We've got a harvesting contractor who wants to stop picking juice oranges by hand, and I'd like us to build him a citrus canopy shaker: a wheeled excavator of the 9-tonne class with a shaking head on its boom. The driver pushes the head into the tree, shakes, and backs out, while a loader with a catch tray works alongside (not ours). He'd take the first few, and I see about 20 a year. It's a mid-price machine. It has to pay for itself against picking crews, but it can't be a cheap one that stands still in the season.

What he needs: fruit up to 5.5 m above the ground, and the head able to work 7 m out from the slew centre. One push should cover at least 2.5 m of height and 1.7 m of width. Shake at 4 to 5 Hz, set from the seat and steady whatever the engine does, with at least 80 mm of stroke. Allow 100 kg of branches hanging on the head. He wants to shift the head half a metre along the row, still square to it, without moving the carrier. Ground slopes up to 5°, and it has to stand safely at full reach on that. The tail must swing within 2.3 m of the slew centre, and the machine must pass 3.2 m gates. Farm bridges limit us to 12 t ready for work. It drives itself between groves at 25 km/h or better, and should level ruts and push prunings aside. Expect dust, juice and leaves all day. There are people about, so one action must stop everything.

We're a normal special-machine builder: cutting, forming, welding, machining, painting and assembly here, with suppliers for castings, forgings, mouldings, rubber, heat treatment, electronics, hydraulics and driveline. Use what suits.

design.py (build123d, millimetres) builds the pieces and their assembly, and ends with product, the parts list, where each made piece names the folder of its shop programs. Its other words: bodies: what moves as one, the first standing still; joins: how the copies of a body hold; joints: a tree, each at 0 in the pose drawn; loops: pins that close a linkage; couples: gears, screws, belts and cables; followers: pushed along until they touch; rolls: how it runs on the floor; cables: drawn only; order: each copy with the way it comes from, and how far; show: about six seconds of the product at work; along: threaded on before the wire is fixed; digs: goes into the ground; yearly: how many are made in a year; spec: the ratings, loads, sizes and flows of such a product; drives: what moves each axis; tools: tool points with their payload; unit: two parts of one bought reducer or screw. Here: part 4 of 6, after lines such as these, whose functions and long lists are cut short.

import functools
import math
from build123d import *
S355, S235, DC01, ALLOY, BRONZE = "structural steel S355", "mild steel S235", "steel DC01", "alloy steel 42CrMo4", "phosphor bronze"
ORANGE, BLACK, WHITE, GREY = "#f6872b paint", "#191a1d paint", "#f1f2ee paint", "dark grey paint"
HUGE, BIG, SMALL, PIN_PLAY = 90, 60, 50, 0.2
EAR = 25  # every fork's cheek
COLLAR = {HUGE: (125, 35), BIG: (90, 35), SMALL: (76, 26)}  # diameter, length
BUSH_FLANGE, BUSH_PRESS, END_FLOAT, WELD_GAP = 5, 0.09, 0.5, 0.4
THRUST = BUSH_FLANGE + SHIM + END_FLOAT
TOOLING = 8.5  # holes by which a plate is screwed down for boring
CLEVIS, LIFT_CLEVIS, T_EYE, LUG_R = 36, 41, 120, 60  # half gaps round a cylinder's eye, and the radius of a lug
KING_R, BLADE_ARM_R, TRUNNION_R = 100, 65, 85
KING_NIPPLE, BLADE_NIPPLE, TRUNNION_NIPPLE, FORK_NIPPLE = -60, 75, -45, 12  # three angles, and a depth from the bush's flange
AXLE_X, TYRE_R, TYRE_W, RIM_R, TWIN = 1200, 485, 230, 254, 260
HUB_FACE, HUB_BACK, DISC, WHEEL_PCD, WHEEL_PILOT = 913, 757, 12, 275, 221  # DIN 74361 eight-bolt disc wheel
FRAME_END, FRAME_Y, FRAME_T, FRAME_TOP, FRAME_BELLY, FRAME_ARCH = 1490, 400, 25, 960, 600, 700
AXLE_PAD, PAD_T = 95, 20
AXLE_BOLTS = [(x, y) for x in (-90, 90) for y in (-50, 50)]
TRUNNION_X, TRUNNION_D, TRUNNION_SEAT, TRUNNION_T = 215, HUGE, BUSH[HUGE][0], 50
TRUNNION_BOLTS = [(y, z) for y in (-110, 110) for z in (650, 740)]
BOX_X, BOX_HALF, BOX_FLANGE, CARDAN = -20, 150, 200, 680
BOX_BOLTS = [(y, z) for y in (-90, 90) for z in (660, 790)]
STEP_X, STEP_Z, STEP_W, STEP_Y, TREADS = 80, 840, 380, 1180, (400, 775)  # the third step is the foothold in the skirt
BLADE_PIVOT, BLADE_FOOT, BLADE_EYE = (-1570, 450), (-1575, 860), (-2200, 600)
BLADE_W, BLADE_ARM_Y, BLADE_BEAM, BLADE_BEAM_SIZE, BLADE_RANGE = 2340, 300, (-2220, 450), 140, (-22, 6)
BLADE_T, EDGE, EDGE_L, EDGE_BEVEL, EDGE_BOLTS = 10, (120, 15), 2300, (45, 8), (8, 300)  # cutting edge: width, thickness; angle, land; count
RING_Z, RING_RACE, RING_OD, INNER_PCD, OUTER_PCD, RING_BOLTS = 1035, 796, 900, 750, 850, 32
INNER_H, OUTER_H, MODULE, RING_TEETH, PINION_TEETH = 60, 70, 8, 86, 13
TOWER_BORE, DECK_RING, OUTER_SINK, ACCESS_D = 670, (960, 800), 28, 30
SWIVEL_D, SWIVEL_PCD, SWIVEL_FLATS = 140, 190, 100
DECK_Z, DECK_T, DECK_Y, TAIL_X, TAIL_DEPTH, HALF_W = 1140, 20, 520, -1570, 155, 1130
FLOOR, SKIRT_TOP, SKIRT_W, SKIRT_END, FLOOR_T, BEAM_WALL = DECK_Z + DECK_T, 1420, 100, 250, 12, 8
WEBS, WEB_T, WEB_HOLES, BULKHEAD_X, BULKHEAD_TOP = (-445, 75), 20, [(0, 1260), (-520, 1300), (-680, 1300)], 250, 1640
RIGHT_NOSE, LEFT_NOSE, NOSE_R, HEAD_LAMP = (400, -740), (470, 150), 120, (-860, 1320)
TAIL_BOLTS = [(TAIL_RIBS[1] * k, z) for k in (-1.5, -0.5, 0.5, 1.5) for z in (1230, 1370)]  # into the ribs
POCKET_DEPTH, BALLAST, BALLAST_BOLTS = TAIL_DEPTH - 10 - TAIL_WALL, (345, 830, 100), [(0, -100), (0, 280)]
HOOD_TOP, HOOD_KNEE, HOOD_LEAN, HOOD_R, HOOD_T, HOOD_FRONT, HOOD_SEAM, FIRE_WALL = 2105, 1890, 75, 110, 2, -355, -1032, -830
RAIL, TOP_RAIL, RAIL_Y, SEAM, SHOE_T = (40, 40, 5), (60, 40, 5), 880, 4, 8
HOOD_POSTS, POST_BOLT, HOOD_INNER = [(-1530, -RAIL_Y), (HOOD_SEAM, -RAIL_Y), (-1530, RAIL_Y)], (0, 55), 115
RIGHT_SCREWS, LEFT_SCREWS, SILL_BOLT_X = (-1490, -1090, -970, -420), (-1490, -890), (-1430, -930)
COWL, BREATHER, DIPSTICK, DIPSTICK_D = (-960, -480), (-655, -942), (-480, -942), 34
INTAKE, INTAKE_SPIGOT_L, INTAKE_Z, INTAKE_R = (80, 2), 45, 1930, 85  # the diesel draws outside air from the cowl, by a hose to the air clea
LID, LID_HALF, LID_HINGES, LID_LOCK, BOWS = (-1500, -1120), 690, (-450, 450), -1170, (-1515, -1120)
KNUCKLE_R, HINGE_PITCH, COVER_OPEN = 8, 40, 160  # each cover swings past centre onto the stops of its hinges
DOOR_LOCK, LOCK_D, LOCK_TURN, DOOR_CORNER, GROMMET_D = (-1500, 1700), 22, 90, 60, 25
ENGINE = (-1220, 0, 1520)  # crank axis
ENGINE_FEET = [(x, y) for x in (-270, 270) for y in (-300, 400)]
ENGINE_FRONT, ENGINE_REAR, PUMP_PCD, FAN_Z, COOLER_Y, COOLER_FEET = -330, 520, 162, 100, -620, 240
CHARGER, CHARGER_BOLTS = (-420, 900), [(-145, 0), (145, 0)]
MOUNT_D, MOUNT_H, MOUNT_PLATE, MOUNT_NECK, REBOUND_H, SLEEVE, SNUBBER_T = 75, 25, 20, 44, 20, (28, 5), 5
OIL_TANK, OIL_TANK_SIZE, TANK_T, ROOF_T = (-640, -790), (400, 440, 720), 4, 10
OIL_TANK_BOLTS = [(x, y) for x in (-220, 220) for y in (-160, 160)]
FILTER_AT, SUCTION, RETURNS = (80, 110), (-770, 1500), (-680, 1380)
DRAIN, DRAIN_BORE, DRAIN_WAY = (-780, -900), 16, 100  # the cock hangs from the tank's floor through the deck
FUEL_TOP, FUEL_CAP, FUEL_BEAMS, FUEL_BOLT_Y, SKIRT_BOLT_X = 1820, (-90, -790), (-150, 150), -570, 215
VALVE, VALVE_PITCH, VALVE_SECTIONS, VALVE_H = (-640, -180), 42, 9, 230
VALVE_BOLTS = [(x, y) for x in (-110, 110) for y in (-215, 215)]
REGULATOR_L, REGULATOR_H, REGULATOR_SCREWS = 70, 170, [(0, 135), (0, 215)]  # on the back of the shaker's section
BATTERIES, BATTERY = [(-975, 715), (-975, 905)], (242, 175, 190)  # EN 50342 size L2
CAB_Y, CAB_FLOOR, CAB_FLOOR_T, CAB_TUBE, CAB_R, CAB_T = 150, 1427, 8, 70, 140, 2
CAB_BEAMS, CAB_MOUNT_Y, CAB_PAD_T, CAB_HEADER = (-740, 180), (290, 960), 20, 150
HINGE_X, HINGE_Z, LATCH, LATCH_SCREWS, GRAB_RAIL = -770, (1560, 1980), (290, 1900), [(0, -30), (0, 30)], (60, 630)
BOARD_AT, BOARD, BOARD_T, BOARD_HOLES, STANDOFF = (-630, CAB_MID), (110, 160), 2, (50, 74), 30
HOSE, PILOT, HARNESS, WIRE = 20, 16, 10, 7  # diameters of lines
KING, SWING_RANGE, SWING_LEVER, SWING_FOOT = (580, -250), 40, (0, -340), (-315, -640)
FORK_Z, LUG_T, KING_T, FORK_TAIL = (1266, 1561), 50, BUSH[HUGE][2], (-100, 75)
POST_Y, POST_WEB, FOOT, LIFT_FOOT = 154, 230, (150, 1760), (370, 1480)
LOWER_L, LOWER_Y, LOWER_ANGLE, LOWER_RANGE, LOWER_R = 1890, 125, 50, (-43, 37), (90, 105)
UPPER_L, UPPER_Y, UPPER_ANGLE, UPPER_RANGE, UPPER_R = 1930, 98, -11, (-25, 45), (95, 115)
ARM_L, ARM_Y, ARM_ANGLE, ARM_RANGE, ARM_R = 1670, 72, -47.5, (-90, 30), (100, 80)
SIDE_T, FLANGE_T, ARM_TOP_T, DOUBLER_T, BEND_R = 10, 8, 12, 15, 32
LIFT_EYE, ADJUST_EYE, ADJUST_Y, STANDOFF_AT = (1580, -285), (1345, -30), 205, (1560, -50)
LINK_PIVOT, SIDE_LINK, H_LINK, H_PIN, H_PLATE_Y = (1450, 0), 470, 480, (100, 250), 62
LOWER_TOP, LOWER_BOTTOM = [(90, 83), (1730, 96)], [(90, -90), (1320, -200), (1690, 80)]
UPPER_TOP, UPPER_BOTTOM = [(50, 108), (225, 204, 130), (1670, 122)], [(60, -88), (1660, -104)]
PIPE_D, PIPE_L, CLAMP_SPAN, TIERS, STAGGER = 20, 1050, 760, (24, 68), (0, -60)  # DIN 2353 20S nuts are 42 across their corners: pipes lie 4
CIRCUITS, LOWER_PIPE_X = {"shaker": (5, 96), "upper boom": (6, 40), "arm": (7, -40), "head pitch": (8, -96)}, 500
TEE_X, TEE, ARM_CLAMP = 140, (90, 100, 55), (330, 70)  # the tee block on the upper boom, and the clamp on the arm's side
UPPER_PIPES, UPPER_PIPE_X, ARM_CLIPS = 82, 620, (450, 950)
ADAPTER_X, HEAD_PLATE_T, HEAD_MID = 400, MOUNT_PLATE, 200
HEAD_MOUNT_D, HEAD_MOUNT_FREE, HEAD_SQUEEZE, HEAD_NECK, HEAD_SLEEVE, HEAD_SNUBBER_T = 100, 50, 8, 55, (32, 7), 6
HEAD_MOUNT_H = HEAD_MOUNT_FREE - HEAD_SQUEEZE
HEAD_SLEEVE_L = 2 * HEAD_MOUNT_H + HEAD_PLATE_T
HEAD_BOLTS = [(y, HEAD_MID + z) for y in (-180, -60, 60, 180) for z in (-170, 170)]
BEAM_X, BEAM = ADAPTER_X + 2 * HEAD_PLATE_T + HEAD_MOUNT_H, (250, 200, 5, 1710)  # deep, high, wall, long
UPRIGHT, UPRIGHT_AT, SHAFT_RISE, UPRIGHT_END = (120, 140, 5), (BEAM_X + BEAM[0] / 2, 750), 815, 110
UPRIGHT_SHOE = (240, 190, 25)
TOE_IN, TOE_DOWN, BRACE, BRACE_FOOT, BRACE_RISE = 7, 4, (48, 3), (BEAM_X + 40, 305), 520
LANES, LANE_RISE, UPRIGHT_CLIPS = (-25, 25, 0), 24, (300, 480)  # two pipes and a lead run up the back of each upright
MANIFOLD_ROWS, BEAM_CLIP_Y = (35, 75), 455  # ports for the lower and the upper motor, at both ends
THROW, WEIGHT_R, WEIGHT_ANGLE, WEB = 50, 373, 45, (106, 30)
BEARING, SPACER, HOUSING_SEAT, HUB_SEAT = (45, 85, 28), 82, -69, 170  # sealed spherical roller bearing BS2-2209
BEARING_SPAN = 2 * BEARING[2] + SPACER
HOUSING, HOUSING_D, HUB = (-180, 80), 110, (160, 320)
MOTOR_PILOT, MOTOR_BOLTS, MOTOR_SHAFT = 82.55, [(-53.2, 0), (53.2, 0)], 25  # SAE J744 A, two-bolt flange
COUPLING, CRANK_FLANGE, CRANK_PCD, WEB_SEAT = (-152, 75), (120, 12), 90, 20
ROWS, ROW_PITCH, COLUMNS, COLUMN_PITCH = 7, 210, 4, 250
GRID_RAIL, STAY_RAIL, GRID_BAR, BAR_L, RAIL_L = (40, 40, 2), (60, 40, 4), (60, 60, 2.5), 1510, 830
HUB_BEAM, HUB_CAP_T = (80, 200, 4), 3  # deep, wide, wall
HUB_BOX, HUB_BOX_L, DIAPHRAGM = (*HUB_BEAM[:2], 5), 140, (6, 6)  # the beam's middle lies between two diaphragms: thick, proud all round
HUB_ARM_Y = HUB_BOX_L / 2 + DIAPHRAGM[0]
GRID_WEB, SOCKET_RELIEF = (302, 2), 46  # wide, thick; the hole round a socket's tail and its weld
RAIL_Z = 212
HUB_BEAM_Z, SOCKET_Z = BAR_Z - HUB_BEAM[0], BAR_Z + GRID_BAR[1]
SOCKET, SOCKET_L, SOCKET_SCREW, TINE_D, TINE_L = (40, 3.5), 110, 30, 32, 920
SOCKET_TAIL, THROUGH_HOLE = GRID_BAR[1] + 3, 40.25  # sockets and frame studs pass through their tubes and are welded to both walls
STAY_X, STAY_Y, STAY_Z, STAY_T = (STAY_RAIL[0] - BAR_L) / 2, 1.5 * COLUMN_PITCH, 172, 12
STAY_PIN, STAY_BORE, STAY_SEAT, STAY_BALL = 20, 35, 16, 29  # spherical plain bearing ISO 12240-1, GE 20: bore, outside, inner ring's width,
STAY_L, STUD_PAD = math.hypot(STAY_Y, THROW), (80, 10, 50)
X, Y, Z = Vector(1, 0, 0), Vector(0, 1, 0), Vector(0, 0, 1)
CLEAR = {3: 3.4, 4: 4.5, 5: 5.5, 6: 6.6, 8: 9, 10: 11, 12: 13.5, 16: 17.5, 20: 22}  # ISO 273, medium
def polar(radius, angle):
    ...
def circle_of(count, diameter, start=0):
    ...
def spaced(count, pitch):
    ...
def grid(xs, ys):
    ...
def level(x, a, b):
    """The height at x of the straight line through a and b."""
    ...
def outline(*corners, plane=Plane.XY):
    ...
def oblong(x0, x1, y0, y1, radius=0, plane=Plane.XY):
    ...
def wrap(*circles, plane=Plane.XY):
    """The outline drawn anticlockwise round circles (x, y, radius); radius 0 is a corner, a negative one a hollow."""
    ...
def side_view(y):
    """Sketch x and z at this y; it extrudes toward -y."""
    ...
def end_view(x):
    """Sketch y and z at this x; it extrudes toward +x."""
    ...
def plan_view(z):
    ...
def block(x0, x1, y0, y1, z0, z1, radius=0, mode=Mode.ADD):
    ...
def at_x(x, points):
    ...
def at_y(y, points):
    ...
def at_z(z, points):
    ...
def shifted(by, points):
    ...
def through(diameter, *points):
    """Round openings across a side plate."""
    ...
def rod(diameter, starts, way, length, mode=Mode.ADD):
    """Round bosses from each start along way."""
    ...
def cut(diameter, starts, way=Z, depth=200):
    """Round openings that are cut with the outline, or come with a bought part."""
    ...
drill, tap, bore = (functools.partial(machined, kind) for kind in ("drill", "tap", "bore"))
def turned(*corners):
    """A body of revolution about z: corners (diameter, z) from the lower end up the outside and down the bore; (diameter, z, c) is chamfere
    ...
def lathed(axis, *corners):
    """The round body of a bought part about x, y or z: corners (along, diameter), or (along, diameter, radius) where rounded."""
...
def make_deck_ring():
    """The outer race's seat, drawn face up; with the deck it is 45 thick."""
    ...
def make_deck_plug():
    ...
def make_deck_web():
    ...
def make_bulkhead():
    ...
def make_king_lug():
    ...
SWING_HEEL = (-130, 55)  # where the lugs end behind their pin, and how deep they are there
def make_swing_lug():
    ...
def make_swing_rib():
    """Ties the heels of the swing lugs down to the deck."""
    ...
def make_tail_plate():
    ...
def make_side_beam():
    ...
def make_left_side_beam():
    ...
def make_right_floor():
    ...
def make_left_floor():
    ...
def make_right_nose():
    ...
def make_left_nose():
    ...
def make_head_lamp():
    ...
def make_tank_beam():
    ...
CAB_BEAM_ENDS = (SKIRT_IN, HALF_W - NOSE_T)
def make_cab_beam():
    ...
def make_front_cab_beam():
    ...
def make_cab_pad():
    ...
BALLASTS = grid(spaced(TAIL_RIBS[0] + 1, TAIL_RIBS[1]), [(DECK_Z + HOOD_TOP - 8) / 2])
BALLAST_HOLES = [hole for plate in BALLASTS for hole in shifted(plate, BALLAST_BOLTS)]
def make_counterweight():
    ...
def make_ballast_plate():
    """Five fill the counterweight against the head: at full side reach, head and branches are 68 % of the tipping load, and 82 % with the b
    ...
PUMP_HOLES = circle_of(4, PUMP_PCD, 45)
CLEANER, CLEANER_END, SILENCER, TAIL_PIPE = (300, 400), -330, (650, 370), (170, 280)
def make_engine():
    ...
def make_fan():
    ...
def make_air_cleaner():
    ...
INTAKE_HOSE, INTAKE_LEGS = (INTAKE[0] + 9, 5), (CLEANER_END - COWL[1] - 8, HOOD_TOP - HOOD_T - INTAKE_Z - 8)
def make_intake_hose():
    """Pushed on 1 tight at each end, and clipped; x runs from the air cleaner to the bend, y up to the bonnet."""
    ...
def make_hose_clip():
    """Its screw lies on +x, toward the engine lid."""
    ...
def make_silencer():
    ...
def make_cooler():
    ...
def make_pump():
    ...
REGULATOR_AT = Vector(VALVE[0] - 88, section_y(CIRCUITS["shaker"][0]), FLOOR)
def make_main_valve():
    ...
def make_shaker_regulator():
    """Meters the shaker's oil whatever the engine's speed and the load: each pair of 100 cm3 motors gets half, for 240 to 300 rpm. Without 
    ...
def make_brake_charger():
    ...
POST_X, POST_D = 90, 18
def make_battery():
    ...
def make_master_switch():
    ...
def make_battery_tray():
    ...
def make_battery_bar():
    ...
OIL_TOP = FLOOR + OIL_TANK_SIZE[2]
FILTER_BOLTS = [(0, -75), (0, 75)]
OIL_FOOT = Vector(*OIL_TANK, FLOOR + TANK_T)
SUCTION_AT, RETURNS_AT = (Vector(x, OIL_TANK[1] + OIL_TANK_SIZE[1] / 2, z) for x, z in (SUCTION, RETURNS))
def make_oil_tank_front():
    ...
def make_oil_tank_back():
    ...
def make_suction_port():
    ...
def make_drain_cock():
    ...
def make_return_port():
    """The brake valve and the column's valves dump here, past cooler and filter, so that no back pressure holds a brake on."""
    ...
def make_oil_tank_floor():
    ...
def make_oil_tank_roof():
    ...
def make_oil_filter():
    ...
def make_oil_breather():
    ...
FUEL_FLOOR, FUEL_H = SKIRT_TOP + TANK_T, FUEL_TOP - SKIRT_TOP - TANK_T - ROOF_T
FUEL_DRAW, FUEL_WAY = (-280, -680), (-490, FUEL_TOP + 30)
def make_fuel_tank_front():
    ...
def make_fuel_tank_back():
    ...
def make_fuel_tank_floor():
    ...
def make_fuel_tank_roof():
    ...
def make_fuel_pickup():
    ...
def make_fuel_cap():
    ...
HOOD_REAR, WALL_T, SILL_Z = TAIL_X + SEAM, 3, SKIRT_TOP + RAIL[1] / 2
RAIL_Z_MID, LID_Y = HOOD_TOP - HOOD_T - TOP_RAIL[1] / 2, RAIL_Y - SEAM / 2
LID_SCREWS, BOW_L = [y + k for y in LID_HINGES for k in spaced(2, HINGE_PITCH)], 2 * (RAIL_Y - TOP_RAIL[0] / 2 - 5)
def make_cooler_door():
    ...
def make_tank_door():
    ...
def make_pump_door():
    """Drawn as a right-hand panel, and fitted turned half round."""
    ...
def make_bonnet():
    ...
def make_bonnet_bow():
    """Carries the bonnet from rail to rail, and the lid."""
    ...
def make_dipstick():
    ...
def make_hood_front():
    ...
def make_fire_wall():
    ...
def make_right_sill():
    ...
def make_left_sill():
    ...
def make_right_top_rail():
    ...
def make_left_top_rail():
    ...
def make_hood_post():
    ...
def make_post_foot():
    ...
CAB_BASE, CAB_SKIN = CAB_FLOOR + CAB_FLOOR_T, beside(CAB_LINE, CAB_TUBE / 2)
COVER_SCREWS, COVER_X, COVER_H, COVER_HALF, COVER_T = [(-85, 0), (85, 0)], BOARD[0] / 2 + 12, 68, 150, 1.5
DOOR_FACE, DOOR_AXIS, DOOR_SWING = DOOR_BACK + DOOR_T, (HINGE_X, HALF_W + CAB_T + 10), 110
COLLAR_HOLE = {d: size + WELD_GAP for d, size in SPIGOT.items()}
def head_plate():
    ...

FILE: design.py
@made(S355, BLACK)
def make_adapter_ear():
    with BuildPart() as part:
        extrude(wrap((0, 0, 70), (ADAPTER_X - 120, 10, 60), (ADAPTER_X, HEAD_MID - 205, 0), (ADAPTER_X, HEAD_MID + 190, 0), (*H_PIN, 75), plane=side_view(EAR / 2)), EAR)
        through(COLLAR_HOLE[SMALL], (0, 0), H_PIN)
    return part.part


@made(S355, BLACK)
def make_adapter_plate():
    with BuildPart() as part:
        head_plate()
        tap(16, at_x(HEAD_PLATE_T, HEAD_BOLTS), -X, HEAD_PLATE_T)
    return part.part


@made(S355, WHITE)
def make_mount_plate():
    with BuildPart() as part:
        head_plate()
        cut(HEAD_NECK, at_x(0, HEAD_BOLTS), X)
    return part.part


@bought("load half of a two-piece mount 100 x 50, 55 Shore A, for a plate of 20; the pair gives 1 kN/mm along and 0.7 across", "black rubber", 0.45, material="rubber NR")
def make_head_mount():
    """Drawn as the bolt squeezes it."""
    with BuildPart() as part:
        mount_half(HEAD_MOUNT_D, HEAD_MOUNT_H, HEAD_NECK, HEAD_SLEEVE[0])
    return part.part


@bought("rebound half of a two-piece mount 100 x 50, 55 Shore A", "black rubber", 0.4, material="rubber NR")
def make_head_rebound_ring():
    """Drawn as the bolt squeezes it."""
    with BuildPart() as part:
        ring(HEAD_MOUNT_D, HEAD_SLEEVE[0], 0, HEAD_MOUNT_H, 2)
    return part.part


@made(S355, "zinc steel")
def make_head_mount_sleeve():
    with BuildPart() as part:
        sawn(HEAD_SLEEVE, HEAD_SLEEVE_L)
    return part.part


@made(S355, "zinc steel")
def make_head_snubbing_washer():
    with BuildPart() as part:
        rod(HEAD_MOUNT_D + 10, [(0, 0, 0)], Z, HEAD_SNUBBER_T)
        cut(CLEAR[16], [(0, 0, 0)])
    return part.part


BEAM_MID, MANIFOLD_BOLTS, MANIFOLD_PAD = BEAM_X + BEAM[0] / 2, [(0, -115), (0, 115)], 15


@made(S355, WHITE)
def make_head_beam():
    with BuildPart() as part:
        sawn(BEAM[:3], BEAM[3])
    return part.part


@made(S355, WHITE)
def make_beam_cap():
    with BuildPart() as part:
        extrude(oblong(2 - BEAM[0] / 2, BEAM[0] / 2 - 2, 2 - BEAM[1] / 2, BEAM[1] / 2 - 2, 8), 5)
        cut(8, [(0, 0, 0)])  # vent
    return part.part


@made(S355, WHITE)
def make_upright_shoe():
    """Spans the beam's thin face from wall to wall: the crank's couple bends it by 20 MPa."""
    with BuildPart() as part:
        deep, wide, thick = UPRIGHT_SHOE
        extrude(oblong(-deep / 2, deep / 2, -wide / 2, wide / 2, 20), thick)
        cut(thick, [(0, 0, 0)])  # vent
    return part.part


@made(S355, WHITE)
def make_upright():
    with BuildPart() as part:
        deep, _, wall = UPRIGHT
        sawn(UPRIGHT, SHAFT_RISE + UPRIGHT_END, start=Z.rotate(Axis.Y, -TOE_DOWN))
        for way in (1, -1):
            bore(HOUSING_D + WELD_GAP, [(way * deep / 2, 0, SHAFT_RISE)], -way * X, wall)
            drill(THROUGH_HOLE, [(way * deep / 2, 0, SHAFT_RISE + STAY_X)], -way * X, wall)
    return part.part


@made(S355, WHITE)
def make_upright_cap():
    with BuildPart() as part:
        extrude(oblong(2 - UPRIGHT[0] / 2, UPRIGHT[0] / 2 - 2, 2 - UPRIGHT[1] / 2, UPRIGHT[1] / 2 - 2, 8), 5)
        cut(8, [(0, 0, 0)])  # vent
    return part.part


def brace_line(side):
    """The frame of an upper brace, its length, and the normal of the upright's face in that frame."""
    upright = upright_frame(side, 1)
    foot, top = Vector(BRACE_FOOT[0], side * BRACE_FOOT[1], HEAD_MID + BEAM[1] / 2), point(upright, -20, -side * UPRIGHT[1] / 2, BRACE_RISE)
    face, way = heading(upright, Y * side), (top - foot).normalized()
    frame = Plane(foot, x_dir=face - way * face.dot(way), z_dir=way).location
    return frame, (top - foot).length, heading(frame.inverse(), face)


def brace(side):
    frame, length, face = brace_line(side)
    sawn(BRACE, length, heading(frame.inverse(), Z), face)
    drill(5, [(0, BRACE[0] / 2, length / 2)], -Y, BRACE[1] + 0.5)  # vent


@made(S235, WHITE)
def make_right_brace():
    with BuildPart() as part:
        brace(-1)
    return part.part


@made(S235, WHITE)
def make_left_brace():
    with BuildPart() as part:
        brace(1)
    return part.part


@made(S355, WHITE)
def make_manifold_pad():
    with BuildPart() as part:
        extrude(oblong(-45, 45, -22, 22, 8), MANIFOLD_PAD)
        tap(10, [(0, 0, MANIFOLD_PAD)], -Z, MANIFOLD_PAD)
    return part.part


@bought("shaker manifold: 2-way gear flow divider for two pairs of motors in series, with relief and make-up valves and a junction box for the pickups, 60 L/min, 21 MPa", WHITE, 12)
def make_manifold():
    with BuildPart() as part:
        block(-45, 45, -135, 135, 0, 12, 10)
        block(-55, 55, -90, 90, 0, 100, 6)
        rod(28, [(55, y, 50) for y in (-45, 45)], X, 40)
        cut(CLEAR[10], MANIFOLD_BOLTS)
    return part.part


def line_clip(*rows):
    block(-15, 15, -42, 42, 0, rows[-1] + 16)
    cut(PILOT + 1, at_x(-15, grid(LANES[:2], rows)), X)
    cut(WIRE + 1, at_x(-15, grid(LANES[2:], rows)), X)


@bought("weld-on clamp DIN 3015 for 2 pipes of 16 and a lead", WHITE, 0.15, material=S235)
def make_upright_clip():
    with BuildPart() as part:
        line_clip(LANE_RISE)
    return part.part


@bought("weld-on two-tier clamp DIN 3015 for 4 pipes of 16 and 2 leads", WHITE, 0.35, material=S235)
def make_beam_clip():
    with BuildPart() as part:
        line_clip(*(MANIFOLD_PAD + z for z in MANIFOLD_ROWS))
    return part.part


# ---------------------------------------------------------------- shaker head: the four cranks, each along z

# The load turns with the crank, so it runs round the outer rings only: as in a vibrating screen, these are pressed into N7 seats, bored after welding, and the inner rings slide onto g6 journals.
JOURNAL, BEARING_SEAT, SHOULDER_D = BEARING[0] - 0.015, BEARING[1] - 0.028, 54
JOURNAL_R, FLANGE_R = 1, 4  # induction-hardened with the journal; the first is the largest that the bearing's corner allows
SHAFT_END = COUPLING[0] + COUPLING[1]
MOTOR_KEY = (8, 7, 32, SHAFT_END - 18)  # wide, high, long, middle; DIN 6885 A
CRANK_BOLTS = circle_of(6, CRANK_PCD, 30)
ROLLER_BEARING = "sealed spherical roller bearing BS2-2209-2RS/C3, 45 x 85 x 28"


def bearing_bore(seat, mouth):
    """Corners of the bore for a pair of bearings, from its mouth down to the shoulder."""
    return (BEARING_SEAT, mouth, 1), (BEARING_SEAT, seat), (76, seat)


@made(S355, WHITE)
def make_bearing_housing():
    with BuildPart() as part:
        rear, front = HOUSING
        pilot, stop = MOTOR_PILOT + 0.05, -UPRIGHT[0] / 2
        turned((pilot, rear, 1), (135, rear, 2), (135, stop, 2), (HOUSING_D, stop), (HOUSING_D, front, 1), *bearing_bore(HOUSING_SEAT, front), (76, rear + 12), (pilot, rear + 12))
        groove(BEARING_SEAT, 88.5, HOUSING_SEAT + BEARING_SPAN, 3.15)  # DIN 472
        tap(12, at_z(rear, MOTOR_BOLTS), Z, 32)
    return part.part


@made(S355, WHITE)
def make_panel_hub():
    with BuildPart() as part:
        rear, front = HUB
        turned((76, rear, 1), (120, rear, 2), (120, HUB_BEAM_Z, 1), (HOUSING_D, HUB_BEAM_Z), (HOUSING_D, front, 2), *bearing_bore(HUB_SEAT, front))
        groove(BEARING_SEAT, 88.5, HUB_SEAT + BEARING_SPAN, 3.15)  # DIN 472
    return part.part


@bought(ROLLER_BEARING, "steel", 0.44)
def make_bearing_outer():
    with BuildPart() as part:
        ring(BEARING[1], 57.2, 0, BEARING[2], 1)
    return part.part


@bought(ROLLER_BEARING, "steel", 0.22)
def make_bearing_inner():
    with BuildPart() as part:
        ring(57, BEARING[0], 0, BEARING[2], 1)
    return part.part


@made(S235, "steel")
def make_outer_spacer():
    with BuildPart() as part:
        ring(BEARING[1] - 0.2, 76, 0, SPACER)
    return part.part


@made(S235, "steel")
def make_inner_spacer():
    with BuildPart() as part:
        ring(SHOULDER_D, BEARING[0] + 0.5, 0, SPACER)
    return part.part


def circlip(outer, inner, thickness, gap):
    rod(outer, [(0, 0, 0)], Z, thickness)
    cut(inner, [(0, 0, 0)])
    block(0, outer, -gap / 2, gap / 2, 0, thickness, mode=Mode.SUBTRACT)


@bought("circlip DIN 472, 85 x 3", "blackened steel", 0.025, flexible=True, material="spring steel")
def make_bore_circlip():
    with BuildPart() as part:
        circlip(88.5, 78, 3, 22)
    return part.part


@bought("circlip DIN 471, 45 x 1.75", "blackened steel", 0.008, flexible=True, material="spring steel")
def make_shaft_circlip():
    with BuildPart() as part:
        circlip(52, 42.5, 1.75, 6)
    return part.part


def flanged(shoulder, *journal):
    """A shaft that stands on the crank web at z = 0, located by a spigot and held by six bolts."""
    spigot, (wide, thick) = WEB_SEAT - 0.03, CRANK_FLANGE
    turned((0, -10), (spigot, -10, 1), (spigot, 0), (wide, 0, 1), (wide, thick, 1), (SHOULDER_D, thick), (SHOULDER_D, shoulder, 0.5), (JOURNAL, shoulder), *journal)
    root_fillet(SHOULDER_D, thick, FLANGE_R)
    root_fillet(JOURNAL, shoulder, JOURNAL_R)
    drill(CLEAR[12], CRANK_BOLTS, Z, thick)


@made(ALLOY, "steel")
def make_crank_shaft():
    """Drawn with its motor end up."""
    with BuildPart() as part:
        stub, seat, end = MOTOR_SHAFT - 0.02, WEB[0] - HOUSING_SEAT, WEB[0] - SHAFT_END
        flanged(seat - BEARING_SPAN, (JOURNAL, end, 1), (stub, end), (stub, end + 36, 1), (0, end + 36))
        groove(JOURNAL, 42.5, seat, 1.85)  # DIN 471
        keyseat(stub, MOTOR_KEY[0], 4, WEB[0] - MOTOR_KEY[3], MOTOR_KEY[2])
    return part.part


@bought("parallel key DIN 6885 A 8 x 7 x 32", "steel", 0.014)
def make_coupling_key():
    with BuildPart() as part:
        wide, high, long, _ = MOTOR_KEY
        extrude(wrap((0, (wide - long) / 2, wide / 2), (0, (long - wide) / 2, wide / 2), plane=end_view(0)), high)
    return part.part


@made("steel C45", "steel")
def make_coupling():
    with BuildPart() as part:
        ring(50, MOTOR_SHAFT, 0, COUPLING[1], 1)
        keyway(MOTOR_SHAFT, MOTOR_KEY[0], 3.3, COUPLING[1])
    return part.part


@made(S355, WHITE)
def make_crank_web():
    """The pin stands on -x; the sector opposite balances the panel."""
    with BuildPart() as part:
        half, far = CRANK_FLANGE[0] / 2 + 2, polar(2 * WEIGHT_R, WEIGHT_ANGLE)
        flank = [(-THROW - half, half, half - 2), (half / math.tan(math.radians(WEIGHT_ANGLE)), half, 30), far]
        with BuildSketch():
            Circle(WEIGHT_R)
            add(outline(*((x, -y, *r) for x, y, *r in flank), (2 * WEIGHT_R, 0), *flank[::-1]), mode=Mode.INTERSECT)
        extrude(amount=WEB[1])
        bore(WEB_SEAT, [(0, 0, WEB[1]), (-THROW, 0, WEB[1])], -Z, WEB[1])
        drill(TOOLING, at_z(WEB[1], [(200, -120), (200, 120)]), -Z, WEB[1])
        tap(12, at_z(WEB[1], CRANK_BOLTS + shifted((-THROW, 0), CRANK_BOLTS)), -Z, WEB[1])
    return part.part


@made(ALLOY, "steel")
def make_crank_pin():
    with BuildPart() as part:
        seat = HUB_SEAT - sum(WEB)
        flanged(seat, (JOURNAL, seat + BEARING_SPAN + 8, 1), (0, seat + BEARING_SPAN + 8))
        groove(JOURNAL, 42.5, seat + BEARING_SPAN, 1.85)  # DIN 471
    return part.part


ORBITAL = "orbital hydraulic motor 100 cm3, SAE A flange, 250 Nm at 17.5 MPa, with high-pressure shaft seal and speed pickup"


@bought(ORBITAL, WHITE, 6.2)
def make_shaker_motor():
    with BuildPart() as part:
        extrude(wrap((*MOTOR_BOLTS[1], 14), (0, 0.01, 50), (*MOTOR_BOLTS[0], 14), (0, -0.01, 50), plane=plan_view(-15)), 15)
        lathed(Z, (-155, 88, 8), (-105, 88), (-105, 76), (0, 76), (0, MOTOR_PILOT), (6, MOTOR_PILOT))
        block(-42, 42, -50, 50, -104, -52, 10)
        rod(18, [(0, 30, -35)], Y, 35)  # pickup and its M12 socket
        cut(32.2, [(0, 0, -50)])
        cut(CLEAR[12], at_z(-15, MOTOR_BOLTS))
    return part.part


@bought(ORBITAL, "steel", 0.8)
def make_shaker_motor_shaft():
    with BuildPart() as part:
        shoulder = COUPLING[0] - HOUSING[0] - 0.5
        lathed(Z, (-49.9, 32), (shoulder, 32), (shoulder, MOTOR_SHAFT - 0.02), (shoulder + 36, MOTOR_SHAFT - 0.02), (shoulder + 37, MOTOR_SHAFT - 2))
        block(0, MOTOR_SHAFT / 2 + 3, -MOTOR_KEY[0] / 2, MOTOR_KEY[0] / 2, shoulder + 3, shoulder + 33)
    return part.part


# The panel sways out of its plane as it whirls, so each end of a stay has a ball. Its outer ring is pressed into an N7 seat, and its inner ring is clamped on a g6 journal.
STAY_BEARING = "sealed maintenance-free spherical plain bearing GE20-UK-2RS, 20 x 35 x 16"
STAY_GAP, STAY_WASHER = (STAY_SEAT - STAY_T) / 2, (40, 6)  # the washer is wider than the stay's bore, and keeps the stay captive


def stud(*foot):
    """A stay's journal along z from 0, on its foot; it ends short of the inner ring's face."""
    journal, end = STAY_PIN - 0.015, STAY_SEAT - 0.5
    turned(*foot, (journal, 0), (journal, end, 0.5), (0, end))
    tap(10, [(0, 0, end)], -Z, 24)


@made(S355, WHITE)
def make_frame_stud():
    with BuildPart() as part:
        foot = UPRIGHT[0] / 2 - STAY_Z + STAY_GAP
        tail, shank = foot - UPRIGHT[0] - 6, SOCKET[0]
        stud((0, tail), (shank, tail, 1), (shank, foot), (56, foot), (56, 0, 8))
    return part.part


@made(S355, WHITE)
def make_panel_stud():
    with BuildPart() as part:
        foot = STAY_Z + STAY_T + STAY_GAP + STUD_PAD[1] - RAIL_Z
        stud((0, foot), (36, foot, 2), (36, 0, 2))
    return part.part


@made(S355, WHITE)
def make_stud_pad():
    """Spreads the panel stud's moment along the walls of the rail."""
    with BuildPart() as part:
        extrude(oblong(-STUD_PAD[2] / 2, STUD_PAD[2] / 2, -STUD_PAD[0] / 2, STUD_PAD[0] / 2, 3), STUD_PAD[1])
    return part.part


@made(S355, WHITE)
def make_stay():
    with BuildPart() as part:
        extrude(wrap((0, 0, 25), (STAY_L, 0, 25)), STAY_T)
        bore(STAY_BORE - 0.02, [(0, 0, STAY_T), (STAY_L, 0, STAY_T)], -Z, STAY_T)
    return part.part


@bought(STAY_BEARING, "steel", 0.033)
def make_stay_bearing_outer():
    with BuildPart() as part:
        ring(STAY_BORE, STAY_PIN, -STAY_T / 2, STAY_T / 2)
        Sphere(STAY_BALL / 2 + 0.05, mode=Mode.SUBTRACT)
    return part.part


@bought(STAY_BEARING, "steel", 0.032)
def make_stay_bearing_inner():
    with BuildPart() as part:
        ring(STAY_BORE, STAY_PIN, -STAY_SEAT / 2, STAY_SEAT / 2)
        Sphere(STAY_BALL / 2, mode=Mode.INTERSECT)
    return part.part


@made(S235, "zinc steel")
def make_stay_washer():
    with BuildPart() as part:
        rod(STAY_WASHER[0], [(0, 0, 0)], Z, STAY_WASHER[1])
        cut(CLEAR[10], [(0, 0, 0)])
    return part.part


# ---------------------------------------------------------------- shaker head: the four tine panels


@made(S355, WHITE)
def make_hub_box():
    """The middle of the hub beam: the hub passes through both walls and is welded to each."""
    with BuildPart() as part:
        deep, _, wall = HUB_BOX
        sawn(HUB_BOX, HUB_BOX_L)
        for way in (1, -1):
            bore(HOUSING_D + WELD_GAP, [(way * deep / 2, 0, HUB_BOX_L / 2)], -way * X, wall)
    return part.part


@made(S355, WHITE)
def make_hub_diaphragm():
    """Keeps the beam square beside the hub, so that its walls carry the twist in shear and do not bend."""
    with BuildPart() as part:
        deep, wide = (size / 2 + DIAPHRAGM[1] for size in HUB_BEAM[:2])
        extrude(oblong(-deep, deep, -wide, wide, 12), DIAPHRAGM[0])
        cut(10, [(0, 0, 0)])  # vent
    return part.part


@made(S355, WHITE)
def make_hub_beam():
    """One of two arms, from a diaphragm outward; two bars lie across its +x wall."""
    with BuildPart() as part:
        deep, _, wall = HUB_BEAM
        sawn(HUB_BEAM, RAIL_L / 2 - HUB_ARM_Y)
        drill(SOCKET_RELIEF, [(deep / 2, 0, y - HUB_ARM_Y) for y in spaced(COLUMNS, COLUMN_PITCH) if y > 0], -X, wall)
    return part.part


@made(S355, WHITE)
def make_hub_beam_cap():
    """Keeps the beam square where the outer bar twists it."""
    with BuildPart() as part:
        extrude(oblong(2 - HUB_BEAM[0] / 2, HUB_BEAM[0] / 2 - 2, 2 - HUB_BEAM[1] / 2, HUB_BEAM[1] / 2 - 2, 6), HUB_CAP_T)
        cut(8, [(0, 0, 0)])  # vent
    return part.part


@made(S235, WHITE)
def make_grid_web():
    """Ties the two inner bars between the hub beam and the first rail, so that this bay cannot rack; z runs through it, and x = 0 is the row of sockets."""
    with BuildPart() as part:
        start, end = HUB_BEAM[1] / 2 + DIAPHRAGM[1] + 4 - ROW_PITCH, (ROW_PITCH - GRID_RAIL[0]) / 2
        extrude(oblong(start, end, -GRID_WEB[0] / 2, GRID_WEB[0] / 2, 10), GRID_WEB[1])
        cut(SOCKET_RELIEF, [(0, y, 0) for y in spaced(2, COLUMN_PITCH)])
    return part.part


@made(S235, WHITE)
def make_grid_rail():
    with BuildPart() as part:
        sawn(GRID_RAIL, RAIL_L)
    return part.part


@made(S355, WHITE)
def make_stay_rail():
    """The rail at the panel's inner end, on which the stay pulls."""
    with BuildPart() as part:
        sawn(STAY_RAIL, RAIL_L)
    return part.part


@made(S355, WHITE)
def make_grid_bar():
    with BuildPart() as part:
        sawn(GRID_BAR, BAR_L)
        drill(THROUGH_HOLE, [(0, GRID_BAR[1] / 2, BAR_L / 2 + z) for z in spaced(ROWS, ROW_PITCH)], -Y, GRID_BAR[1])
    return part.part


@made(S235, WHITE)
def make_socket():
    with BuildPart() as part:
        sawn(SOCKET, SOCKET_TAIL + SOCKET_L)
        drill(CLEAR[6], [(SOCKET[0] / 2, 0, SOCKET_TAIL + SOCKET_SCREW)], -X, SOCKET[0])
    return part.part


@made("PA6-GF30", "#1d2230 plastic")
def make_tine():
    """Extruded glass-filled nylon rod: its first mode lies at 13 Hz even when moist, far above the 5 Hz drive. The tip is cut square"""
    with BuildPart() as part:
        sawn((TINE_D,), TINE_L)
        drill(CLEAR[6], [(TINE_D / 2, 0, SOCKET_SCREW)], -X, TINE_D)
    return part.part


# ---------------------------------------------------------------- assembly

COPIES = []


def fit(part, bodies, *places, use=""):
    """Copies of a piece at these places in the frame of each body; use tells the copies of a shared piece apart."""
    return fit_each(part, [(body, place, use) for body in ([bodies] if isinstance(bodies, str) else bodies) for place in places or [HERE]])


def fit_each(part, spots):
    for body, place, use in spots:
        number = sum(copy["piece"] == part.label for copy in COPIES) + 1
        COPIES.append({"name": f"{part.label}-{number}", "piece": part.label, "part": part, "body": body, "place": place, "use": use})
    return [FRAMES[body] * place * part for body, place, _ in spots]


def laid(at, way, x):
    return Plane(Vector(at), x_dir=x, z_dir=way).location


def both_sides(y):
    return Pos(0, -y, 0), Pos(0, y, 0)


def both_ends(place, z):
    """Two places on a pin, z from its middle and pointing outward; with a negative z, inward."""
    return place * Pos(0, 0, z), place * Rot(180, 0, 0) * Pos(0, 0, z)


def on_flange(a, b, x, down=0):
    """On a boom's flange at x, along it."""
    return hinged(HERE, (x, level(x, a, b)), math.degrees(math.atan2(b[1] - a[1], b[0] - a[0]))) * Rot(down, 0, 0)


def pins(*names):
    return [(PIVOTS[name][0], PIVOTS[name][1], name) for name in names]


def collars(d, black):
    return [(body, end, name) for name, (body, place, size, half) in PIVOTS.items() if size == d and (body in ("chassis", "blade", "head")) == black for end in both_ends(place, half + EAR)]


def keepers(d, way):
    """Keeper bolts (way 1) and their nuts (-1); the long small pins and the adjusting pin have one at each end."""
    held = {**PIVOTS, "adjusting eye": (*ADJUST_PIN, BIG, CHEEK_Y - EAR)}
    return [(body, place * Pos(way * COLLAR[d][0] / 2, 0, end * keeper_z(d, half)) * Rot(0, 90 * way, 0), name)
            for name, (body, place, size, half) in held.items() if size == d for end in ((1, -1) if half == UPPER_Y and d == SMALL or name == "adjusting eye" else (1,))]


def outer_bushes(lugs, angle, thickness=LUG_T):
    """Bushes in a pair of lugs, flanges outward, grease holes toward the nipples."""
    first, second = (lug * Rot(0, 0, angle) for lug in lugs)
    return first, second * Pos(0, 0, thickness) * Rot(180, 0, 0)


def nipples(lugs, radius, angle, z=LUG_T / 2):
    return [lug * Rot(0, 0, angle) * Pos(radius, 0, z) * Rot(0, 90, 0) for lug in lugs]


def mounts(z):
    """Places on the axis of every rubber mount of engine and cab, z from its foot."""
    feet = (("house", "engine", facing(Z, *at_z(FLOOR, shifted(ENGINE, ENGINE_FEET)))), ("house", "cab", facing(Z, *at_z(CAB_FLOOR - MOUNT_H, CAB_BOLTS))))
    return [(body, place * Pos(0, 0, z), use) for body, use, places in feet for place in places]


def head_mounts(z):
    return facing(X, *at_x(ADAPTER_X + HEAD_PLATE_T + z, HEAD_BOLTS))


def on_whirls(*places):
    return [whirl * place for whirl in WHIRLS.values() for place in places]


ADJUST_PIN = ("upper boom", across(ADJUST_EYE))
ADJUST_LOCKS = both_ends(ADJUST_PIN[1] * laid((0, 0, ADJUST_LOCK), Y, X), COLLAR[BIG][0] / 2)
# Bosses: body, place with x toward the grease nipple, pin, half the gap of the fork that they turn in
BOSSES = {
    "foot": ("lower boom", across((0, 0)) * Rot(0, 0, 180), BIG, POST_Y),
    "knuckle": ("upper boom", across((0, 0)) * Rot(0, 0, 160), BIG, LOWER_Y),
    "arm": ("arm", across((0, 0)) * Rot(0, 0, 215), BIG, UPPER_Y),
    "link": ("arm", across(LINK_PIVOT) * Rot(0, 0, -90), SMALL, UPPER_Y),
    "tip": ("arm", across((ARM_L, 0)), SMALL, UPPER_Y),
    "H-link": ("H-link", across((H_LINK, 0)) * Rot(0, 0, 90), SMALL, UPPER_Y),
}
UPRIGHT_PLACE = Rot(90, 0, 0)  # a flat piece stood up in a side view
TRUNNIONS = [laid((AXLE_X + way * TRUNNION_X, 0, TYRE_R), way * X, way * Y) for way in (1, -1)]
BLADE_ARM_FACE = BLADE_ARM_Y + CLEVIS - THRUST
BLADE_ARMS = [Pos(0, y, 0) * across(BLADE_PIVOT) for y in (LUG_T - BLADE_ARM_FACE, BLADE_ARM_FACE)]
KING_LUGS = [Pos(*KING, z) for z in (FORK_Z[0] - CLEVIS + THRUST, FORK_Z[1] + CLEVIS - THRUST - KING_T)]
FORK_BOSSES = both_ends(across((0, 0)) * Rot(0, 0, 180), 0)
BUSHES = {d: [(body, end, "") for body, place, size, fork in BOSSES.values() if size == d for end in both_ends(place, THRUST - fork)] for d in (BIG, SMALL)}
BUSHES[SMALL] += [("blade", place, "") for place in outer_bushes(BLADE_ARMS[::-1], BLADE_NIPPLE)] + [("H-link", boss * Pos(0, 0, UPPER_Y - THRUST) * Rot(180, 0, 0), "") for boss in FORK_BOSSES]

BUSHES[HUGE] = [("house", place, "") for place in outer_bushes(KING_LUGS, KING_NIPPLE, KING_T)]
TWINS = [Pos(0, 0, HUB_FACE + DISC) * Rot(turn, 0, 0) for turn in (180, 0)]
CARDANS = [laid((BOX_X + way * BOX_FLANGE, 0, 0), way * X, Y) for way in (1, -1)]
LOCK_RAMS = [FRAMES[f"{name} lock ram"] * Rot(0, 0, 90 - 90 * side) for name, side in SIDES.items()]
LOWER_BED, UPPER_BED = on_flange(*LOWER_TOP, LOWER_PIPE_X), on_flange(*UPPER_TOP[1:], UPPER_PIPE_X)
TEE_BED = on_flange(UPPER_TOP[0], UPPER_TOP[1], TEE_X)
CLAMPS_X = [(PIPE_L + way * CLAMP_SPAN) / 2 for way in (-1, 1)]
MANIFOLD = Pos(BEAM_MID, 0, HEAD_MID + BEAM[1] / 2 + MANIFOLD_PAD)
OVERTURNED = Pos(0, 0, HEAD_MID) * Rot(180, 0, 0) * Pos(0, 0, -HEAD_MID)
HOUSING_BEARINGS, HUB_BEARINGS = ([Pos(0, 0, seat + z) for z in (0, BEARING[2] + SPACER)] for seat in (HOUSING_SEAT, HUB_SEAT))
ON_PIN = Pos(-THROW, 0, 0)
ON_HUB_BEAM = laid((0, 0, HUB_BEAM_Z + HUB_BEAM[0] / 2), Y, Z)
FLANGES = Pos(0, 0, WEB[0]) * Rot(180, 0, 0), ON_PIN * Pos(0, 0, sum(WEB))
FRAME_STUD = Pos(STAY_X, 0, STAY_Z - STAY_GAP)
PANEL_STUDS = [(f"{name} panel", Pos(STAY_X, PHASE[name] * STAY_Y, STAY_Z + STAY_T + STAY_GAP) * Rot(180, 0, 0)) for name in CORNERS]
TINES = [Pos(x, y, SOCKET_Z) for x, y in grid(spaced(ROWS, ROW_PITCH), spaced(COLUMNS, COLUMN_PITCH))]
PLUS_POST = Vector(BATTERIES[1][0] - POST_X, BATTERIES[1][1], FLOOR + BATTERY[2])
CAB_BEARERS = [laid((x, end, CAB_FLOOR - MOUNT_H - CAB_PAD_T - 35), -Y, X) for x, end in zip(CAB_BEAMS, CAB_BEAM_ENDS)]
BOX_ENDS = [laid((BOARD_AT[0], BOARD_AT[1] + way * COVER_HALF, CAB_BASE), way * Y, -way * X) for way in (-1, 1)]
# Covers that open: their hinges (z along the pin, x toward the cover) and their lock (z outward, x toward the keeper)
COVERS = {
    "cooler door": ([laid((x, -RAIL_Y, HOOD_TOP + KNUCKLE_R), -X, -Y) for x in RIGHT_SCREWS[:2]], laid(seen(HERE, DOOR_LOCK, -HALF_W), -Y, -X)),
    "pump door": ([laid((x, RAIL_Y, HOOD_TOP + KNUCKLE_R), X, Y) for x in LEFT_SCREWS], laid(seen(HERE, DOOR_LOCK, HALF_W), Y, -X)),
    "engine lid": ([laid((LID[0], y, HOOD_TOP + KNUCKLE_R), -Y, X) for y in LID_HINGES], laid((LID_LOCK, 0, HOOD_TOP), Z, X)),
}
COVER_HINGES = [(name, hinge) for name, (hinges, _) in COVERS.items() for hinge in hinges]
FRAMES |= {name: HERE for name in COVERS} | {f"{name} lock": lock for name, (_, lock) in COVERS.items()}
FRAMES |= {"door": HERE, "door handle": laid(seen(HERE, LATCH, DOOR_FACE), Y, X)}

if __name__ == "__main__":
    assembly = Compound(children=[
        *fit(make_frame_top(), "chassis", Pos(0, 0, FRAME_UNDER)),  # Frame top
        *fit(make_frame_side(), "chassis", *both_sides(FRAME_MID)),  # Frame side
        *fit(make_frame_rear(), "chassis", Pos(-FRAME_END, 0, 0)),  # Frame rear
        *fit(make_trunnion_plate(), "chassis", Pos(AXLE_X + TRUNNION_X + TRUNNION_T, 0, 0), Pos(AXLE_X - TRUNNION_X - TRUNNION_T - FRAME_T, 0, 0)),  # Trunnion plate
        *fit(make_gearbox_plate(), "chassis", Pos(BOX_X - BOX_HALF - FRAME_T, 0, 0)),  # Gearbox plate
        *fit(make_axle_pad(), "chassis", *[REAR_AXLE * Pos(0, 0, AXLE_PAD) * side for side in both_sides(FRAME_MID)]),  # Axle pad
        *fit(make_tower_ring(), "chassis", Pos(0, 0, FRAME_TOP)),  # Tower ring
        *fit(make_blade_pivot_lug(), "chassis", *[arm * side for arm in both_sides(BLADE_ARM_Y) for side in both_sides(CLEVIS + EAR / 2)]),  # Blade pivot lug
        *fit(make_blade_foot_lug(), "chassis", *both_sides(CLEVIS + EAR / 2)),  # Blade foot lug
        *fit(make_step_arm(), "chassis", *[laid((STEP_X + x, FRAME_Y, STEP_Z), Y, X) for x in spaced(2, STEP_W + 50)]),  # Step arm
        *fit(make_step_side(), "chassis", *[Pos(STEP_X + x, 0, 0) for x in spaced(2, STEP_W - 6)]),  # Step side
        *fit(make_step_tread(), "chassis", *[Pos(STEP_X, STEP_Y, z) for z in TREADS]),  # Step tread
        *fit(make_trunnion_block(), "chassis", *TRUNNIONS),  # Trunnion block
        *fit(make_trunnion_bush(), "chassis", *[block * Rot(0, 0, TRUNNION_NIPPLE) for block in TRUNNIONS]),  # Trunnion bush
        *fit(make_grease_nipple(), "chassis", *nipples(TRUNNIONS, TRUNNION_R, TRUNNION_NIPPLE, TRUNNION_T / 2)),  # Grease nipple
        *fit(bolt(20, 50), "chassis", *[block * Pos(y, z - TYRE_R, TRUNNION_T + FRAME_T) for block in TRUNNIONS for y, z in TRUNNION_BOLTS], use="trunnions"),  # Bolt M20x50
        *fit(make_rear_axle(), "chassis", REAR_AXLE),  # Rear axle
        *fit(bolt(20, 50), "chassis", *[REAR_AXLE * side * Pos(x, y, AXLE_PAD + PAD_T) for side in both_sides(FRAME_MID) for x, y in AXLE_BOLTS], use="rear axle"),  # Bolt M20x50
        *fit(make_rear_hub(), WHEELS[:2]),  # Rear hub
        *fit(make_front_axle(), "front axle"),  # Front axle
        *fit(make_right_knuckle(), "right knuckle"),  # Right knuckle
        *fit(make_left_knuckle(), "left knuckle"),  # Left knuckle
        *fit(make_front_hub(), WHEELS[2:]),  # Front hub
        *fit(make_track_rod(), "track rod"),  # Track rod
        *fit(make_steering_barrel(), "steering barrel"),  # Steering barrel
        *fit(make_steering_rod(), "steering rod"),  # Steering rod
        *fit(make_lock_ram(), "chassis", *LOCK_RAMS),  # Lock ram
        *fit(make_lock_plunger(), [f"{name} lock ram" for name in SIDES]),  # Lock plunger
        *fit(bolt(16, 40), "chassis", *[p for side in SIDES.values() for p in facing(side * Y, *at_y(side * (FRAME_Y + 15), LOCK_HOLES))], use="lock rams"),  # Bolt M16x40
        *fit(make_transfer_box(), "chassis", Pos(BOX_X, 0, TYRE_R)),  # Transfer box
        *fit(bolt(16, 45), "chassis", *facing(-X, *at_x(BOX_X - BOX_HALF - FRAME_T, BOX_BOLTS)), use="transfer box"),  # Bolt M16x45
        *fit(make_transfer_output(), "drive line", Pos(BOX_X, 0, 0)),  # Transfer output
        *fit(make_cardan_shaft(), "drive line", *CARDANS),  # Cardan shaft
        *fit(flange_bolt(10, 25), "drive line", *[shaft * Pos(x, y, 12) for shaft in CARDANS for x, y in CARDAN_BOLTS]),  # Flange bolt M10x25
        *fit(make_rear_axle_input(), "drive line", laid((-AXLE_X, 0, 0), X, Y)),  # Rear axle input
        *fit(make_front_axle_input(), "drive line", laid((AXLE_X, 0, 0), -X, Y)),  # Front axle input
        *fit(make_rim(), WHEELS, TWINS[0], use="inner"),  # Rim
        *fit(make_rim(), WHEELS, TWINS[1], use="outer"),  # Rim
        *fit(make_tyre(), WHEELS, Pos(0, 0, HUB_FACE + DISC - TWIN / 2), use="inner"),  # Tyre
        *fit(make_tyre(), WHEELS, Pos(0, 0, HUB_FACE + DISC + TWIN / 2), use="outer"),  # Tyre
        *fit(bolt(20, 50), WHEELS, *[Pos(x, y, HUB_FACE + 2 * DISC) for x, y in circle_of(8, WHEEL_PCD)], use="wheels"),  # Bolt M20x50

        *fit(make_blade_beam(), "blade", laid(seen(HERE, BLADE_BEAM, SIDE_T - BLADE_W / 2), Y, X)),  # Blade beam
        *fit(make_mouldboard(), "blade"),  # Mouldboard
        *fit(make_blade_end(), "blade", *both_sides((BLADE_W - SIDE_T) / 2)),  # Blade end
        *fit(make_blade_arm(), "blade", *BLADE_ARMS),  # Blade arm
        *fit(make_blade_eye_lug(), "blade", *both_sides(CLEVIS + EAR / 2)),  # Blade eye lug
        *fit(make_cutting_edge(), "blade", EDGE_PLACE),  # Cutting edge
        *fit(bolt(12, 40), "blade", *[EDGE_PLACE * Pos(x, y, EDGE[1]) for x, y in EDGE_HOLES], use="edge"),  # Bolt M12x40
        *fit(lock_nut(12), "blade", *[EDGE_PLACE * Pos(x, y, -BLADE_T) * Rot(180, 0, 0) for x, y in EDGE_HOLES], use="edge"),  # Lock nut M12
        *fit(make_grease_nipple(), "blade", *nipples(BLADE_ARMS, BLADE_ARM_R, BLADE_NIPPLE)),  # Grease nipple
        *fit(make_blade_barrel(), "blade barrel"),  # Blade barrel
        *fit(make_blade_rod(), "blade rod"),  # Blade rod

        *fit(make_swivel_housing(), "chassis", Pos(0, 0, FRAME_TOP)),  # Swivel housing
        *fit(bolt(12, 35), "chassis", *facing(Z, *at_z(FRAME_TOP + 20, circle_of(4, SWIVEL_PCD, 45))), use="swivel"),  # Bolt M12x35
        *fit(make_swivel_spindle(), "house", Pos(0, 0, FRAME_TOP)),  # Swivel spindle
        *fit(make_inner_race(), "chassis", Pos(0, 0, RING_Z)),  # Inner race
        *fit(bolt(16, 90), "chassis", *facing(Z, *at_z(RING_Z + INNER_H, circle_of(RING_BOLTS, INNER_PCD)))),  # Bolt M16x90
        *fit(make_outer_race(), "house", Pos(0, 0, OUTER_Z)),  # Outer race
        *fit(cap_screw(16, 65), "house", *facing(-Z, *at_z(OUTER_Z + OUTER_SINK, OUTER_HOLES))),  # Cap screw M16x65
        *fit(make_slew_drive(), "house", Pos(*DRIVE_AT, FLOOR)),  # Slew drive
        *fit(flange_bolt(16, 40), "house", *facing(Z, *at_z(FLOOR + 22, shifted(DRIVE_AT, DRIVE_HOLES))), use="slew drive"),  # Flange bolt M16x40
        *fit(make_slew_pinion(), "slew pinion", Pos(0, 0, PINION_Z)),  # Slew pinion

        *fit(make_deck_plate(), "house", Pos(0, 0, DECK_Z)),  # Deck plate
        *fit(make_deck_ring(), "house", Pos(0, 0, DECK_Z) * Rot(180, 0, 0)),  # Deck ring
        *fit(make_deck_plug(), "house", Pos(*BOLT_WAY, FLOOR)),  # Deck plug
        *fit(make_deck_web(), "house", *[Pos(0, y, 0) for y in WEBS]),  # Deck web
        *fit(make_bulkhead(), "house", Pos(BULKHEAD_X, 0, 0)),  # Bulkhead
        *fit(make_king_lug(), "house", *KING_LUGS),  # King lug
        *fit_each(make_king_bush(), BUSHES[HUGE]),  # King bush
        *fit(make_grease_nipple(), "house", *nipples(KING_LUGS, KING_R, KING_NIPPLE, KING_T / 2)),  # Grease nipple
        *fit(make_swing_lug(), "house", *[Pos(*SWING_FOOT, FORK_Z[0] + z) for z in (-CLEVIS - EAR, CLEVIS)]),  # Swing lug
        *fit(make_swing_rib(), "house", Pos(SWING_FOOT[0] + SWING_HEEL[0], 0, 0)),  # Swing rib
        *fit(make_tail_plate(), "house", Pos(TAIL_X, 0, 0)),  # Tail plate
        *fit(make_right_floor(), "house", Pos(0, 0, FLOOR - FLOOR_T)),  # Right floor
        *fit(make_left_floor(), "house", Pos(0, 0, FLOOR - FLOOR_T)),  # Left floor
        *fit(make_side_beam(), "house", laid((TAIL_X, SKIRT_W / 2 - HALF_W, DECK_Z + SKIRT_H / 2), X, Y)),  # Side beam
        *fit(make_left_side_beam(), "house", laid((TAIL_X, HALF_W - SKIRT_W / 2, DECK_Z + SKIRT_H / 2), X, Y)),  # Left side beam
        *fit(make_right_nose(), "house"),  # Right nose
        *fit(make_left_nose(), "house"),  # Left nose
        *fit(make_head_lamp(), "house", *facing(X, (RIGHT_NOSE[0], *HEAD_LAMP))),  # Head lamp
        *fit(make_tank_beam(), "house", *[laid((x, WEBS[0], SKIRT_TOP - 30), -Y, X) for x in FUEL_BEAMS]),  # Tank beam
        *fit(make_cab_beam(), "house", CAB_BEARERS[0]),  # Cab beam
        *fit(make_front_cab_beam(), "house", CAB_BEARERS[1]),  # Front cab beam
        *fit(make_cab_pad(), "house", *[Pos(*at, CAB_FLOOR - MOUNT_H - CAB_PAD_T) for at in CAB_BOLTS]),  # Cab pad
        *fit(make_counterweight(), "house", Pos(TAIL_X, 0, 0)),  # Counterweight
        *fit(make_ballast_plate(), "house", *[laid(at, X, Y) for at in at_x(TAIL_X - POCKET_DEPTH, BALLASTS)]),  # Ballast plate
        *fit(locking_bolt(16, 120), "house", *facing(X, *at_x(TAIL_X - POCKET_DEPTH + BALLAST[2], BALLAST_HOLES))),  # Locking bolt M16x120
        *fit(bolt(20, 60), "house", *facing(X, *at_x(DECK_REAR, TAIL_BOLTS))),  # Bolt M20x60

        *fit(make_engine(), "house", Pos(ENGINE)),  # Engine
        *fit(make_fan(), "house", Pos(ENGINE) * laid((0, ENGINE_FRONT - 70, FAN_Z), -Y, X)),  # Fan
        *fit(make_air_cleaner(), "house", Pos(ENGINE) * Pos(CLEANER[0], 0, CLEANER[1])),  # Air cleaner
        *fit(make_intake_hose(), "house", laid((*COWL, INTAKE_Z), -X, -Y)),  # Intake hose
        *fit(make_hose_clip(), "house", *[laid(Vector(*COWL, INTAKE_Z) + way * (leg - 16), way, -X) for way, leg in zip((Y, Z), INTAKE_LEGS)]),  # Hose clip
        *fit(make_silencer(), "house", Pos(ENGINE) * Pos(0, *SILENCER)),  # Silencer
        *fit(make_pump(), "house", Pos(ENGINE) * laid((0, ENGINE_REAR, 0), Y, X)),  # Pump
        *fit(bolt(12, 40), "house", *[Pos(ENGINE) * p for p in facing(Y, *at_y(ENGINE_REAR + 20, PUMP_HOLES))], use="pump"),  # Bolt M12x40
        *fit(make_cooler(), "house", Pos(ENGINE[0], COOLER_Y, FLOOR)),  # Cooler
        *fit(bolt(10, 20), "house", *facing(Z, *at_z(FLOOR + 8, shifted((ENGINE[0], COOLER_Y), COOLER_BOLTS))), use="cooler"),  # Bolt M10x20
        *fit(bolt(10, 16), "house", *facing(Z, *at_z(FLOOR + TANK_T, shifted(OIL_TANK, OIL_TANK_BOLTS))), use="oil tank"),  # Bolt M10x16
        *fit(make_main_valve(), "house", Pos(*VALVE, FLOOR)),  # Main valve
        *fit(bolt(12, 35), "house", *facing(Z, *at_z(FLOOR + 15, shifted(VALVE, VALVE_BOLTS))), use="valve"),  # Bolt M12x35
        *fit(make_shaker_regulator(), "house", Pos(REGULATOR_AT)),  # Shaker regulator
        *fit(cap_screw(6, 80), "house", *[Pos(REGULATOR_AT) * p for p in facing(-X, *at_x(-REGULATOR_L, REGULATOR_SCREWS))]),  # Cap screw M6x80
        *fit(make_battery_tray(), "house", Pos(0, 0, FLOOR)),  # Battery tray
        *fit(make_brake_charger(), "house", Pos(*CHARGER, FLOOR)),  # Brake charger
        *fit(bolt(10, 20), "house", *facing(Z, *at_z(FLOOR + 8, shifted(CHARGER, CHARGER_BOLTS))), use="charger"),  # Bolt M10x20
        *fit(make_battery(), "house", *[Pos(*at, FLOOR) for at in BATTERIES]),  # Battery
        *fit(make_battery_bar(), "house", Pos(0, 0, FLOOR + BATTERY[2])),  # Battery bar
        *fit(bolt(8, 200), "house", *facing(Z, *at_z(FLOOR + BATTERY[2] + 5, BATTERY_BOLTS))),  # Bolt M8x200
        *fit(make_master_switch(), "house", Pos(PLUS_POST)),  # Master switch
        *fit(make_oil_tank_floor(), "house", Pos(*OIL_TANK, FLOOR)),  # Oil tank floor
        *fit(make_oil_tank_front(), "house", Pos(OIL_FOOT)),  # Oil tank front
        *fit(make_oil_tank_back(), "house", Pos(OIL_FOOT)),  # Oil tank back
        *fit(make_oil_tank_roof(), "house", Pos(*OIL_TANK, OIL_TOP - ROOF_T)),  # Oil tank roof
        *fit(make_suction_port(), "house", laid(SUCTION_AT, Y, Z)),  # Suction port
        *fit(make_drain_cock(), "house", *facing(-Z, (*DRAIN, FLOOR))),  # Drain cock
        *fit(make_return_port(), "house", laid(RETURNS_AT, Y, X)),  # Return port
        *fit(make_oil_breather(), "house", Pos(*BREATHER, OIL_TOP)),  # Oil breather
        *fit(make_dipstick(), "house", Pos(*DIPSTICK, OIL_TOP)),  # Dipstick
        *fit(make_oil_filter(), "house", Pos(*OIL_TANK, OIL_TOP) * Pos(FILTER_AT)),  # Oil filter
        *fit(locking_bolt(8, 20), "house", *[Pos(*OIL_TANK, OIL_TOP + 10) * Pos(at) for at in shifted(FILTER_AT, FILTER_BOLTS)], use="filter"),  # Locking bolt M8x20
        *fit(make_fuel_tank_floor(), "house", Pos(0, 0, SKIRT_TOP)),  # Fuel tank floor
        *fit(make_fuel_tank_front(), "house", Pos(0, 0, FUEL_FLOOR)),  # Fuel tank front
        *fit(make_fuel_tank_back(), "house", Pos(0, 0, FUEL_FLOOR)),  # Fuel tank back
        *fit(make_fuel_tank_roof(), "house", Pos(0, 0, FUEL_TOP - ROOF_T)),  # Fuel tank roof
        *fit(make_fuel_cap(), "house", Pos(*FUEL_CAP, FUEL_TOP)),  # Fuel cap
        *fit(make_fuel_pickup(), "house", Pos(*FUEL_DRAW, FUEL_TOP)),  # Fuel pickup
        *fit(bolt(8, 16), "house", *[Pos(*at, FUEL_FLOOR) for at in FUEL_BOLTS], use="fuel tank"),  # Bolt M8x16

        *fit(make_right_sill(), "house", laid((HOOD_REAR, -SILL_Y, SILL_Z), X, Y)),  # Right sill
        *fit(make_left_sill(), "house", laid((HOOD_REAR, SILL_Y, SILL_Z), X, Y)),  # Left sill
        *fit(cap_screw(8, 16), "house", *facing(Z, *at_z(SKIRT_TOP + RAIL[2], grid(SILL_BOLT_X, (-SILL_Y, SILL_Y))))),  # Cap screw M8x16
        *fit(make_post_foot(), "house", *[Pos(*at, FLOOR) for at in HOOD_POSTS]),  # Post foot
        *fit(bolt(10, 20), "house", *facing(Z, *at_z(FLOOR + SHOE_T, POST_BOLTS)), use="posts"),  # Bolt M10x20
        *fit(make_hood_post(), "house", *[Pos(*at, FLOOR + SHOE_T) for at in HOOD_POSTS]),  # Hood post
        *fit(make_right_top_rail(), "house", laid((HOOD_REAR, -RAIL_Y, RAIL_Z_MID), X, Y)),  # Right top rail
        *fit(make_left_top_rail(), "house", laid((HOOD_REAR, RAIL_Y, RAIL_Z_MID), X, Y)),  # Left top rail
        *fit(make_hood_front(), "house", Pos(HOOD_FRONT, 0, 0)),  # Hood front
        *fit(make_sheet_grommet(), "house", *facing(X, (HOOD_FRONT, *FUEL_WAY)), use="hood"),  # Sheet grommet
        *fit(make_fire_wall(), "house", Pos(FIRE_WALL, 0, 0)),  # Fire wall
        *fit(make_cooler_door(), "cooler door"),  # Cooler door
        *fit(make_tank_door(), "house"),  # Tank door
        *fit(make_pump_door(), "pump door", Rot(0, 0, 180)),  # Pump door
        *fit(make_bonnet(), "house", Pos(0, 0, HOOD_TOP - HOOD_T)),  # Bonnet
        *fit(make_bonnet_bow(), "house", *[laid((x, BOW_L / 2, RAIL_Z_MID), -Y, X) for x in BOWS]),  # Bonnet bow
